Subject: Small piezo actuator for our positioning stages

We build precision positioning stages that machine builders fit into optical alignment and inspection machines. For the fine vertical axis we need an amplified piezo actuator: a piezo drive whose tiny growth is magnified into a useful stroke. We expect to take 300 a year.

It must give 0.33 mm of free stroke and be rated to push 7 N. It carries a 0.1 kg platform, always on top, and should make a full stroke with it in 30 ms or less. We need a billion full strokes. When the supply is cut, it must spring back towards rest by itself.

The space is 25 mm long, 9 mm thick and 10 mm high at full stroke. The leads may leave at one end. Please stay under 6 g without leads.

The base and the platform each hold the actuator with two M1.2 x 0.25 screws, 3.2 mm apart across its thickness. The two pairs face each other on the output line, and the screws reach 1.2 to 1.4 mm in. Our amplifier gives -30 to 150 V through a four-way DF13 pin header of 1.25 mm pitch, 20 to 25 mm beyond one end of the actuator. Its current limit can be set; please tell us where.

The stage works in clean, dry air at 20 °C, held within 2 °C. Lubricants and wear dust are not allowed near the optics. Our own sensor measures the platform and closes the loop.

The designer's answer:

**What the stroke and the load ask for**

A multilayer piezo stack with 16 mm of active length grows about 0.022 mm from -30 to 150 V against the pull of a preloading frame. At that growth, a stack alone would need 16 x 0.33 / 0.022 = 240 mm of active length, and I have 25 mm. So I need a ratio of 15.

Three cases size the actuator:
- a free full stroke, repeated a billion times;
- the same voltage swing against 7 N;
- the 0.1 kg platform starting and stopping. This tries to lift off and pull on the ceramic, which must never be in tension.

Clean optics rule out sliding or rolling joints, so every joint is a bending leaf.

**How to multiply by 15 in 25 mm**

| Option | At the brief's limits | Verdict |
|---|---|---|
| Single lever beside the stack | An 18 mm lever needs its hinge 18 / 15 = 1.2 mm from the stack's push. The output tilts by 0.33 / 18 = 18 mrad, or 1°, and needs a separate guide | Loses |
| Bridge bowed outward | Stack growth pulls the pads in. A 7 N push on the pads spreads the ends and unloads the ceramic by about 80 N (the 220 - 140 N that it adds in the inward bridge, reversed), more than the 57 N preload | Loses |
| Bridge bowed inward | Stack growth straightens the arms and drives the pads apart. The 7 N push presses harder on the ceramic | Chosen |

The chosen frame has two end blocks, four arms, two pads and eight leaves. Symmetry keeps the pads parallel and on the output line.

**Ratio from two leaf positions**

The outer leaves have their waists 9.4 mm from the middle, the inner ones 2.2 mm, so an arm works over 7.2 mm. The inner waists are cut 0.6 mm nearer the stacks. Preload moves each pad out by 0.2 mm and leaves an offset of 0.4 mm. The geometric ratio at rest is 7.2 / 0.4 = 18. Leaf stretch takes some of that back, and I count on 15 over the range: 15 x 0.022 = 0.33 mm.

**Two stacks, always squeezed**

At 150 V against 7 N the ceramic carries an estimated 220 N. One 3 x 3 x 18 mm stack, with 360 N blocked and 21 µm free, would lose 220 / 360 x 21 = 13 µm. Two side by side lose 6.4 µm, so I use two. They make a column 6 mm wide, which sets the frame's 6 mm thickness.

The seats are 17.966 mm apart, 0.034 mm closer than the stacks are long. This preloads the column with about 57 N at rest and 46 N at -30 V. The ceramic bears straight on the steel, so no shim or screw adds compliance.

**Leaves that turn and pull at once**

At full stroke each pad stands 0.2 + 0.275 / 2 = 0.34 mm from its cut position, so an arm has turned 0.34 / 7.2 = 0.047 rad. Both its leaves turn through this angle.

- The inner leaf is 2 mm long and 0.11 mm thick at its waist. With a mean of 0.12 mm over 1.7 mm of bending length, bending gives 212,000 x 0.12 x 0.047 / (2 x 1.7) = 350 MPa. The pull adds 70 N / (0.11 x 6) = 106 MPa. With the roots' stress concentration I estimate a peak of 520 MPa. Half the bending length would double the 350 MPa, so a short notch hinge loses.
- The outer leaf is longer and 0.18 mm thick at its waist, because it also carries the arm's share of the 7 N in bending.

Each leaf is flat outside and concave inside, thickening toward R0.25 roots. The inner leaves lean 2.5°, close to the line of pull. The arms are 1.2 mm high, so bending stays in the leaves.

In a free cycle the peak swings from about 255 to 520 MPa, or 388 ± 132. With an assumed 450 MPa fatigue limit and 1,310 MPa tensile strength, 132 / 450 + 388 / 1,310 = 0.59. The worst load pattern leaves an estimated margin of 1.5.

**Making 0.11 mm leaves at 300 a year**

No mould or die pays at this volume. Wire cutting would suit the profile, but our shop has no wire machine. Milling the inside roots from one face would need a 0.5 mm cutter reaching 6 mm, or 12 diameters; from both faces, any mismatch would leave a step across the leaves.

So one broach forms all the inside leaf faces, their roots and both seats while the surrounding ring is still thick. With the frame on an arbor, the outside is milled and the pads tapped. After ageing, a form wheel grinds the leaves to thickness, and polishing removes the tool marks. This asks for one profile through the whole thickness and outside leaf faces that a wheel can reach. Waists are held to ±0.005 mm, because 0.115 mm instead of 0.11 is already 14% stiffer in bending.

The leaves need 44 HRC. 301 gets that from cold rolling, as thin strip and not through 6 mm, and ageing adds only a little. So the frame is 17-4 PH stainless steel, which is broached first and reaches 44 HRC by ageing.

| Piece | Count | Material | Process |
|---|---|---|---|
| Frame | 1 | 17-4 PH stainless steel, aged to 44 HRC | Broached, milled, tapped, aged, form-ground, polished |
| Piezo stack with leads | 2 | PZT ceramic, ceramic insulation, tinned silver terminals | Bought in matched pairs |
| Plug with four crimp sockets | 1 | Polyamide housing | Bought |

**Current limit for the platform**

Against 7 N the pads give way by 0.275 - 0.095 = 0.18 mm, so the stiffness is 39 N/mm. The platform rings at √(39,000 / 0.1) / 2π = 100 Hz and must not be cycled there.

The stacks hold 1 µF together. Please set the limit at 8 mA, which gives 1 µF x 180 V / 8 mA = 23 ms per stroke, or 15 mm/s. Stacks with 20% more capacitance would take 31 ms at 7 mA, but take 1.2 µF x 180 V / 8 mA = 27 ms at 8 mA. A start and a stop that add up pull with 2 x 0.015 x √(39,000 x 0.1) = 1.9 N, less 1 N of weight. A pull of 3.4 N would cancel the preload at -30 V, so the ceramic stays squeezed. On a stop, the amplifier should drain the stacks through 22 kΩ, which stays within that limit at 7 mA.

**Leads and screws**

Four 0.5 mm PTFE leads run between stacks and arms, leave through the frame's open sides and pass one end block on the outside. The pads are 0.9 mm clear of the terminal strips as cut, and more once preloaded. The host must hold the plug so that no pull reaches the solder, and must earth the frame through its screws.

Each pad is 1.5 mm high, so a 1.4 mm screw stays inside it. The pads stand 0.25 mm proud of the arms, so a flat mounting face clears them.

**Closing the frame on the ceramic**

1. Gauge the seats under a 4 N pull on the pads and pick a stack pair of that length. Pairs come in 0.002 mm grades.
2. Bond the pair side by side, standing on a lapped flat.
3. Draw the pads apart with 6 N, using screws in their own threads. This opens the seats about 0.01 mm more than the pair needs, and no tool touches a leaf.
4. Slide the pair in from the rear over the 0.3 mm lead-ins, then release the pads.
5. Fit the plug, test the stroke, then let thin epoxy wick into the seats.

Nothing needs lubrication. A failed stack means a new actuator, because the column is bonded in.

**Check against the brief**

| Target | Verdict |
|---|---|
| 0.33 mm free stroke | Missed on some units: 0.33 nominal, but leaf tolerance may give 0.32, so each unit is tested. Before release, the inner waists must be redrawn slightly less than 0.6 mm nearer the stacks, for a higher ratio (the model that follows still has the full 0.6 mm); the offset that gives 0.33 mm with the stiffest leaves has to be worked out, and costs some push force and fatigue margin |
| Push 7 N | To be tested: estimated 12 N blocked |
| 0.1 kg in 30 ms | To be tested: 23 ms at 8 mA and the nominal 1 µF, before the 100 Hz ringing dies down; 20% more capacitance would make it 27 ms. Still to check: whether the stacks' 0.5 µF holds over the full 180 V swing, as small-signal values read low |
| A billion strokes | To be tested |
| Springs back when cut | Not shown yet: the frame springs back only once the amplifier drains the stacks. Please confirm that yours does so whenever its supply is cut; if not, a drain resistor must be added across the leads. Hysteresis remains |
| 25 x 9 x 10 mm | Met: 22 long, about 8 over the leads, 8.7 high at full stroke |
| Under 6 g | Met: about 5 g, estimated (stacks 2.6 g, frame 2.4 g, plug 0.1 g) |
| Screws, connector, -30 to 150 V | Met: two M1.2 x 0.25 threads 3.2 mm apart in each pad, 1.5 mm deep for 1.4 mm screws; stacks that bear -30 to 150 V; four-way DF13 plug rated 150 V, its mating face 34.15 - 11 = 23 mm beyond the end, against 20 to 25 mm |
| No lubricant or wear dust | Met: no joint slides |
| 20 ± 2 °C | Met with your loop: steel outgrows ceramic, and the output drifts about (11 - 5) x 10⁻⁶ x 18 mm x 15 = 1.6 µm per kelvin |

Weak spots, of which the first three stay open:
- There is no overload stop. A hand's full force on a pad bends the leaves for good. Before release, either the frame must get a stop or your stage must provide one; please tell us which you prefer.
- The host may pull with 2.5 N at most. We need your word that the stage keeps to this, also in handling and transport.
- Only thin leaves resist tilt of the upper pad about the line through its two screws. The stage must guide the platform or keep its centre of mass over that line. Which of the two it will do is still to be agreed with you.
- Under a steady 7 N the stroke falls to an estimated 0.28 mm.
- Open loop, hysteresis is 10 to 15%, which your sensor must correct.
- The stacks have no seal and need the dry air.

design.py (build123d, millimetres) builds the pieces and their assembly, and ends with product, the parts list, where each made piece names the folder of its shop programs. Its other words: bodies: what moves as one, the first standing still; joins: how the copies of a body hold; joints: a tree, each at 0 in the pose drawn; cables: drawn only; order: each copy with the way it comes from, and how far; show: about six seconds of the product at work; stands: false if it is held, hung or bolted down; mounted: what a wall, door or bench holds; part_of: the larger machine; limbs: a latch, tab or flap that bends as part of its piece; yearly: how many are made in a year; spec: the ratings, loads, sizes and flows of such a product; drives: what moves each axis; tools: tool points with their payload.

FILE: design.py
"""Amplified piezo actuator: two multilayer stacks in a one-piece flexure bridge. Stroke 0.33 mm, rated force 7 N."""
import math

from build123d import *


# Co-fired PZT stack, 3 x 3 x 18. The _AT sizes count from its foot, the end with the terminals.
STACK_LENGTH = 18
STACK_SIDE = 3
FOOT_LENGTH = 1.5
ACTIVE_LENGTH = 16
TIP_AT = FOOT_LENGTH + ACTIVE_LENGTH
INSULATION = 0.1
CORE_WIDTH = STACK_SIDE - 2 * INSULATION
SEAM_INSET, SEAM_WIDTH, SEAM_DEPTH = 0.45, 0.2, 0.06
ELECTRODE_WIDTH, ELECTRODE = 1, 0.1
SOLDER_AT, SOLDER_Y = 1.1, -0.8
SOLDER_RADIUS, SOLDER_HEIGHT = 0.6, 0.75
FOOT_X = -STACK_LENGTH / 2
STACKS_Y = (-STACK_SIDE / 2, STACK_SIDE / 2)

# The ceramic bears straight on the end blocks, whose seats are cut so much closer than the stacks are long.
# Each frame's seats are gauged under a pull of 4 N on the pads, and it gets a pair of stacks of that length,
# so the preload is 52 to 60 N whatever its leaves and seats measure.
# The frame is drawn as cut, with half the interference into each seat; the preload bows each pad 0.2 further out
INTERFERENCE = 0.034

# Frame. x runs along the stacks; the _X and _Z sizes count from the frame's middle.
LENGTH = 22
WIDTH = 6
HEIGHT = 8
END_X = LENGTH / 2
END_Z = 3.45
END_CHAMFER = 0.1
SEAT_X = (STACK_LENGTH - INTERFERENCE) / 2  # the end blocks are 2 thick
SEAT_Z = STACK_SIDE / 2  # their flanks run down to the stacks' edges
FLANK_ANGLE = 45
SEAT_LEAD_IN = 0.3  # rear edge of both seats
ARM_X0, ARM_X1 = 3.2, 7.6
ARM_Z0, ARM_Z1 = 2.55, 3.75
PAD_X = 1.2
PAD_Z0, PAD_Z1 = 2.5, HEIGHT / 2
# Each leaf has a flat outside face and a concave inside face, so it thickens from its waist toward both roots
INNER_LEAF, INNER_CURVE = 0.11, 10  # thickness at the waist (+-0.005) and radius of the inside face
OUTER_LEAF, OUTER_CURVE = 0.18, 20  # the same for the longer outer leaves
LEAF_OFFSET = 0.6  # the inner waists are cut so much nearer the stacks than the outer ones; 0.4 once preloaded
LEAF_SLANT = 2.5  # the inner leaves lean along their line of pull
# The window is broached, and the leaves are form-ground from outside and polished, as the shop has no wire EDM.
# Between the two, the frame is aged to 44 HRC
LEAF_FILLET, ROOT_RADIUS = 0.25, 0.25  # every root runs into its leaf on a tangent, without step or ridge
THREAD, THREAD_PITCH = 1.2, 0.25  # M1.2 to ISO 261; the host's screws go 1.2 to 1.4 in, with threadlocker
COUNTERSINK = 1.4
HOLE_PITCH = 3.2
HOLES_Y = (-HOLE_PITCH / 2, HOLE_PITCH / 2)

# The waists of the leaves, about which the arms turn, and where a flank would meet the end block's top.
OUTER_X, OUTER_Z = 9.4, END_Z - OUTER_LEAF / 2
INNER_X, INNER_Z = (PAD_X + ARM_X0) / 2, OUTER_Z - LEAF_OFFSET
FLANK_X = SEAT_X + (END_Z - SEAT_Z) / math.tan(math.radians(FLANK_ANGLE))

# Leads, AWG 32 in PTFE, and their plug, Hirose DF13-4S-1.25C.
LEAD = 0.5
PLUG_X = 30
PLUG_WAYS, PLUG_PITCH = 4, 1.25
PLUG_LENGTH, PLUG_WIDTH, PLUG_HEIGHT = 4.15, 5.75, 3.2
FLANGE_LENGTH, FLANGE_WIDTH = 0.8, 6.65
KEY_WIDTH, KEY_HEIGHT = 6.35, 1
CAVITY_WIDTH, CAVITY_HEIGHT, CAVITY_DEPTH = 0.9, 1.6, 1
PIN_HOLE, PIN_DEPTH = 0.5, 2.3

# The leads leave through the window's open sides and pass the right end block
FRONT_RED = [(-6.2, -1.5, 2.1), (-4, -2.7, 2.15), (0, -3, 2.2), (3.5, -3.3, 2.3), (6.2, -3.4, 2.2), (9.2, -3.55, 1.9),
             (12.6, -3.7, 2.2), (17.3, -3.9, 2.7), (23, -3.1, 2.4)]
FRONT_BLACK = [(-4.8, -1.7, 5.9), (-1.2, -2, 6.05), (1.3, -2.5, 6.1), (4.4, -3.3, 6.05), (6.5, -3.4, 5.1),
               (8.1, -3.5, 4.5), (11, -3.65, 3.95), (17.2, -3.9, 3.8), (23, -2.3, 2.9)]
REAR_BLACK = [(-4, 1.2, 5.9), (1, 2.4, 6), (5, 3.3, 5.9), (11.1, 3.4, 5), (14.6, 3.4, 4.45), (19, 2.5, 3.7), (24, 1.2, 2.3)]
REAR_RED = [(-4, 2.6, 2.1), (1, 3.3, 2.2), (6, 3.4, 3), (11.2, 3.4, 3.7), (14.7, 3.5, 3.85), (19, 3.4, 3.5), (24, 2.5, 2.3)]

# The stacks push the end blocks apart, which draws each arm straighter and drives the pads apart.
#   -30 V: pads -0.055, stacks  46 N, leaves 255 MPa at the most
#     0 V: pads  0,     stacks  57 N, leaves 295 MPa
#   150 V: pads +0.275, stacks 140 N, leaves 520 MPa; against 7 N: +0.095, 220 N, 495 MPa
# The leaves are rated for 1e9 full strokes, free or under the rated load. The pads block at 12 N.
# The rated 7 N is a push. A pull of 3.4 N would cancel the preload at -30 V, so the host may pull with 2.5 N at most.
# There is no overload stop: a hand's full force on a pad would bend the leaves for good.
VOLTS = (-30, 150)
STACK_RANGE = (-0.004, 0.018)  # over those volts, less what the frame's pull takes back
GAIN = 15  # from pad to pad, over the whole range
STACK_FARADS, RAIL_AMPS = 0.5e-6, 0.008
STROKE_SECONDS = len(STACKS_Y) * STACK_FARADS * (VOLTS[1] - VOLTS[0]) / RAIL_AMPS
STACK_SPEED = (STACK_RANGE[1] - STACK_RANGE[0]) / STROKE_SECONDS

AXIS_Z = HEIGHT / 2


def inner_leaf(x):
    """A point on the outside face of the inner leaf."""
    return x, INNER_Z + (x - INNER_X) * math.tan(math.radians(LEAF_SLANT)) + INNER_LEAF / 2


# A quarter of the frame's profile, from the middle of the pad over the inner leaf, the arm and the outer leaf to the end block.
OUTSIDE = [(0, PAD_Z1), (PAD_X, PAD_Z1), inner_leaf(PAD_X), inner_leaf(ARM_X0), (ARM_X0, ARM_Z1), (ARM_X1, ARM_Z1),
           (ARM_X1, END_Z), (END_X - END_CHAMFER, END_Z), (END_X, END_Z - END_CHAMFER), (END_X, 0)]


def corners(sketch, *points):
    """The sketch's vertices at those points."""
    return [sketch.vertices().sort_by_distance((x, z, 0))[0] for x, z in points]


def window():
    """The opening through the frame."""
    with BuildSketch() as relief:
        # Under the inner leaf; its fillets run out in pad and arm
        leaf = inner_leaf(ARM_X0), inner_leaf(PAD_X)
        Polygon((PAD_X, 0), (ARM_X0, 0), *leaf, align=None)
        with Locations(Location(inner_leaf(INNER_X), LEAF_SLANT)), Locations((0, -INNER_LEAF - INNER_CURVE)):
            Circle(INNER_CURVE, mode=Mode.INTERSECT)
        fillet(corners(relief, *leaf), LEAF_FILLET)
    with BuildSketch() as pocket:
        # Between arm, outer leaf and flank
        Polygon((ARM_X1, 0), (SEAT_X, 0), (SEAT_X, SEAT_Z), (FLANK_X, END_Z), (ARM_X1, END_Z), align=None)
        with Locations((OUTER_X, END_Z - OUTER_LEAF - OUTER_CURVE)):
            Circle(OUTER_CURVE, mode=Mode.INTERSECT)
        fillet(corners(pocket, (ARM_X1, END_Z)), LEAF_FILLET)
        fillet(corners(pocket, (FLANK_X, END_Z)), ROOT_RADIUS)
    with BuildSketch() as opening:
        # The room for the stacks, under pad and arm
        Polygon((0, 0), (ARM_X1, 0), (ARM_X1, ARM_Z0), (INNER_X, ARM_Z0), (INNER_X, PAD_Z0), (0, PAD_Z0), align=None)
        add([relief.sketch, pocket.sketch])
        mirror(about=Plane.YZ)
        mirror(about=Plane.XZ)
    return opening.sketch


def make_frame():
    """Two end blocks, four arms and two pads, joined by eight leaves: one profile through the whole plate."""
    with BuildPart() as frame:
        with BuildSketch(Plane.XZ) as outline:
            Polygon((0, 0), *reversed(OUTSIDE), align=None)
            fillet(corners(outline, inner_leaf(PAD_X), inner_leaf(ARM_X0), (ARM_X1, END_Z)), LEAF_FILLET)
            mirror(about=Plane.YZ)
            mirror(about=Plane.XZ)
        extrude(amount=WIDTH / 2, both=True)
        extrude(Plane.XZ * window(), amount=WIDTH / 2, both=True, mode=Mode.SUBTRACT)
        # Lead-in for the stacks
        with BuildSketch():
            with Locations((-SEAT_X, WIDTH / 2), (SEAT_X, WIDTH / 2)):
                RegularPolygon(SEAT_LEAD_IN, 4)
        extrude(amount=ARM_Z0, both=True, mode=Mode.SUBTRACT)
        # Two tapped holes in each pad
        with Locations(Pos(0, 0, PAD_Z1), Rot(180, 0, 0) * Pos(0, 0, PAD_Z1)), Locations(*[(0, y) for y in HOLES_Y]):
            CounterSinkHole(THREAD / 2, COUNTERSINK / 2, depth=PAD_Z1, counter_sink_angle=90)
    return frame.part


def make_stack_core():
    """The stack's passive foot and its active layers."""
    with BuildPart() as core:
        with BuildSketch(Plane.YZ):
            Rectangle(STACK_SIDE, STACK_SIDE)
        extrude(amount=FOOT_LENGTH)
        with BuildSketch(Plane.YZ.offset(FOOT_LENGTH)):
            Rectangle(CORE_WIDTH, STACK_SIDE)
        extrude(amount=ACTIVE_LENGTH)
    return core.part


def make_stack_tip():
    """The passive end that the layers push out."""
    with BuildPart() as tip:
        with BuildSketch(Plane.YZ.offset(TIP_AT)):
            Rectangle(STACK_SIDE, STACK_SIDE)
        extrude(amount=STACK_LENGTH - TIP_AT)
    return tip.part


def make_stack_insulator():
    """The ceramic plate over the layers' bare edges, with a seam near each end."""
    middle = FOOT_LENGTH + ACTIVE_LENGTH / 2
    with BuildPart() as insulator:
        with BuildSketch(Plane.XZ.offset(CORE_WIDTH / 2)):
            with Locations((middle, 0)):
                Rectangle(ACTIVE_LENGTH, STACK_SIDE)
        extrude(amount=INSULATION)
        with BuildSketch(Plane.XZ.offset(STACK_SIDE / 2)):
            with Locations((FOOT_LENGTH + SEAM_INSET, 0), (TIP_AT - SEAM_INSET, 0)):
                Rectangle(SEAM_WIDTH, STACK_SIDE)
        extrude(amount=-SEAM_DEPTH, mode=Mode.SUBTRACT)
    return insulator.part


def make_stack_terminal():
    """The strip that feeds every second layer, and the solder dome that takes its lead."""
    top = Plane.XY.offset(STACK_SIDE / 2)
    with BuildPart() as terminal:
        with BuildSketch(top):
            with Locations((SOLDER_AT, 0)):
                Rectangle(TIP_AT - SEAM_INSET - SOLDER_AT, ELECTRODE_WIDTH, align=(Align.MIN, Align.CENTER))
        extrude(amount=ELECTRODE)
        dome = Vector(SOLDER_AT, SOLDER_Y, STACK_SIDE / 2)
        with BuildSketch(Plane(dome, x_dir=(1, 0, 0), z_dir=(0, -1, 0))):
            Ellipse(SOLDER_RADIUS, SOLDER_HEIGHT)
            Rectangle(SOLDER_RADIUS, SOLDER_HEIGHT, align=Align.MIN, mode=Mode.INTERSECT)
        revolve(axis=Axis(dome, (0, 0, 1)))
    return terminal.part


def make_plug():
    """Four crimp sockets in a housing with a grip flange and two keys"""
    on_floor = (Align.CENTER, Align.MIN)
    with BuildPart() as plug:
        with BuildSketch(Plane.YZ):
            Rectangle(PLUG_WIDTH, PLUG_HEIGHT, align=on_floor)
            Rectangle(KEY_WIDTH, KEY_HEIGHT, align=on_floor)
        extrude(amount=PLUG_LENGTH)
        with BuildSketch(Plane.YZ):
            Rectangle(FLANGE_WIDTH, PLUG_HEIGHT, align=on_floor)
        extrude(amount=FLANGE_LENGTH)
        with BuildSketch(Plane.YZ):
            with Locations((0, PLUG_HEIGHT / 2)), GridLocations(PLUG_PITCH, 0, PLUG_WAYS, 1):
                Rectangle(CAVITY_WIDTH, CAVITY_HEIGHT)
        extrude(amount=CAVITY_DEPTH, mode=Mode.SUBTRACT)
        with BuildSketch(Plane.YZ.offset(PLUG_LENGTH)):
            with Locations((0, PLUG_HEIGHT / 2)), GridLocations(PLUG_PITCH, 0, PLUG_WAYS, 1):
                Rectangle(PIN_HOLE, PIN_HOLE)
        extrude(amount=-PIN_DEPTH, mode=Mode.SUBTRACT)
    return plug.part


def lead(colour, stack_y, side, way, route):
    """A lead from a stack's upper (side 1) or lower (side -1) solder dome to one way of the plug."""
    start = (FOOT_X + SOLDER_AT + SOLDER_RADIUS / 2, stack_y + side * (SOLDER_Y + LEAD / 2),
             AXIS_Z + side * (STACK_SIDE / 2 + ELECTRODE + LEAD / 2))
    way_y = (way - (PLUG_WAYS + 1) / 2) * PLUG_PITCH
    entry = [(PLUG_X + step * CAVITY_DEPTH, way_y, PLUG_HEIGHT / 2) for step in (-1, 1)]
    points = [Vector(p) for p in (start, *route, *entry)]
    along = Vector(1, 0, 0)
    headings = [along, *[(b - a).normalized() for a, b in zip(points, points[2:-1])], along, along]
    return {"d": LEAD, "finish": f"{colour} plastic",
            "through": [["frame", list(p), list(h)] for p, h in zip(points, headings)]}


def arm_swing(travel):
    """How far each arm turns when the stacks have grown by travel."""
    return math.degrees(math.asin(GAIN * travel / 2 / OUTER_X))


def half_bridge(name, end, side):
    """An arm with its leaves and its half of the pad; it swings outward about its outer leaf."""
    xs, zs = sorted((0, end * OUTER_X)), sorted((side * (ARM_Z0 - INNER_LEAF), side * HEIGHT))
    return {"name": name, "of": "Frame-1", "box": [[xs[0], -WIDTH, zs[0]], [xs[1], WIDTH, zs[1]]],
            "at": [end * OUTER_X, 0, AXIS_Z + side * OUTER_Z], "axis": [0, end * side, 0],
            "range": [arm_swing(travel) for travel in STACK_RANGE]}


ARMS = {"upper left arm": (-1, 1), "upper right arm": (1, 1), "lower left arm": (-1, -1), "lower right arm": (1, -1)}


def driven_to(share, seconds):
    """The stacks and the four arms that they spread, at a share of the full stroke."""
    travel = (1 - share) * STACK_RANGE[0] + share * STACK_RANGE[1]
    return {"move": {"stack": travel, **{arm: arm_swing(travel) for arm in ARMS}}, "seconds": seconds}


if __name__ == "__main__":
    core, tip = make_stack_core(), make_stack_tip()
    insulator, terminal = make_stack_insulator(), make_stack_terminal()
    stacks = [Location((FOOT_X, y, AXIS_Z)) for y in STACKS_Y]
    both_sides = [place * Rot(turn, 0, 0) for place in stacks for turn in (0, 180)]
    assembly = Compound(children=[
        Location((0, 0, AXIS_Z)) * make_frame(),  # Frame-1
        *[place * core for place in stacks],  # Stack core
        *[place * tip for place in stacks],  # Stack tip
        *[place * insulator for place in both_sides],  # Stack insulator
        *[place * terminal for place in both_sides],  # Stack terminal
        Location((PLUG_X, 0, 0)) * make_plug(),  # Plug-1
    ])

# The stacks bear -30 to 150 V
# They share the seats, so their lengths match within 0.001; the pairs come in grades 0.002 apart.
STACK = "multilayer piezo stack actuator 3 x 3 x 18 with leads, ground in matched pairs, 150 V, 0.5 uF, 21 um, 360 N"
FRONT_STACK = ["Stack core-1", "Stack tip-1", "Stack insulator-1", "Stack insulator-2", "Stack terminal-1", "Stack terminal-2"]
REAR_STACK = ["Stack core-2", "Stack tip-2", "Stack insulator-3", "Stack insulator-4", "Stack terminal-3", "Stack terminal-4"]

product = {
    "name": "Amplified piezo actuator",
    "yearly": 300,
    "pieces": {
        "Frame": {"folder": "frame", "material": "stainless steel 17-4 PH", "finish": "stainless steel"},
        "Stack core": {"bought": STACK, "material": "PZT ceramic", "finish": "#9c9c22 paint", "grams": 1.14},
        "Stack tip": {"bought": STACK, "material": "PZT ceramic", "finish": "#9c9c22 paint", "grams": 0.04},
        "Stack insulator": {"bought": STACK, "material": "ceramic", "finish": "#f6f4dc paint", "grams": 0.03},
        "Stack terminal": {"bought": STACK, "material": "tinned silver", "finish": "silver", "grams": 0.02},
        "Plug": {"bought": "plug Hirose DF13-4S-1.25C with 4 crimp sockets, 150 V 1 A", "material": "PA6",
                 "finish": "#ece6d2 plastic", "grams": 0.08},
    },
    "bodies": {"frame": ["Frame-1"], "stack tips": ["Stack tip-1", "Stack tip-2"]},
    "joins": [
        # Epoxy between their bare feet and between their bare tips makes the two stacks one column.
        ["Stack core-1", "Stack core-2", "glue"], ["Stack tip-1", "Stack tip-2", "glue"],
        # The preload holds the column. Thin epoxy wicks into the seats once the stroke is tested; it adds no length.
        ["Stack core-1", "Frame-1", "glue"], ["Stack core-2", "Frame-1", "glue"],
    ],
    "joints": [{"name": "stack", "type": "slide", "on": "frame", "moves": "stack tips",
                "at": [FOOT_X + TIP_AT, 0, AXIS_Z], "axis": [1, 0, 0], "range": list(STACK_RANGE)}],
    "limbs": [half_bridge(name, *quarter) for name, quarter in ARMS.items()],
    "drives": [{"joint": "stack", "by": ["Stack core-1", "Stack tip-1"], "rated": 260, "peak": 720, "speed": STACK_SPEED}],
    # The payload rides on the upper pad and rings at about 100 Hz, where it must not be cycled. At the rail's limit
    # any move or stop leaves at least 25 N of compression in the stacks. The payload must never hang from the pad,
    # as that could use up the preload.
    "tools": [{"on": "Frame-1", "at": [0, 0, HEIGHT], "payload_kg": 0.1}],
    # One rail: -30 to 150 V DC from the host's piezo amplifier through the plug, limited to 8 mA both ways (1 uF in 23 ms).
    # Only with 3 g or less on the pad may the limit be 45 mA (4 ms, 5 mm/s).
    # Front stack: red on way 1, black on way 2. Rear stack: black on way 3, red on way 4.
    # It runs open loop, without brake, sensor or fan; the amplifier's stop cuts the rail and drains the stacks
    # through 22 kOhm, which keeps within the same 8 mA.
    # The host earths the frame through its screws and holds the plug, so that no pull reaches the solder.
    "cables": [
        lead("red", STACKS_Y[0], -1, 1, FRONT_RED),
        lead("black", STACKS_Y[0], 1, 2, FRONT_BLACK),
        lead("black", STACKS_Y[1], 1, 3, REAR_BLACK),
        lead("red", STACKS_Y[1], -1, 4, REAR_RED),
    ],
    "order": [
        {"put": ["Frame-1"]},
        # The pair cures standing on a lapped flat, which keeps its ends in one plane.
        {"group": "stack pair", "steps": [{"put": FRONT_STACK}, {"put": REAR_STACK, "from": [0, 1, 0], "travel": 5}]},
        # Screws in the pads' own threads draw them apart with 6 N, which opens the seats 0.01 more than the pair is long
        # and bends the leaves about as a full stroke does. No tool touches a leaf. The pair slides in over the lead-ins,
        # front leads first, to the fixture's stop on the front face; the pads are let go, and the seats close on the ceramic.
        {"put": ["@stack pair"], "from": [0, 1, 0], "travel": 10},
        {"put": ["Plug-1"], "from": [1, 0, 0], "travel": 5},
    ],
    "show": [driven_to(1, 1.2), driven_to(0, 1.2), driven_to(0.5, 0.6), driven_to(1, 0.6), driven_to(0, 0.6),
             *[driven_to(share, 0.3) for share in (1, 0) * 3]],
    "stands": False,
    "mounted": ["Frame-1"],
    "part_of": "precision positioning stage",
    "spec": {
        "grams": 5,
        "size": [None, None, HEIGHT],
        "volts": VOLTS[1],
        "mates": [["Frame-1", f"M{THREAD}x{THREAD_PITCH}"]],
        "loads": [{"on": "Frame-1", "newtons": 7, "way": [0, 0, -1], "at": [0, 0, HEIGHT]}],
    },
}
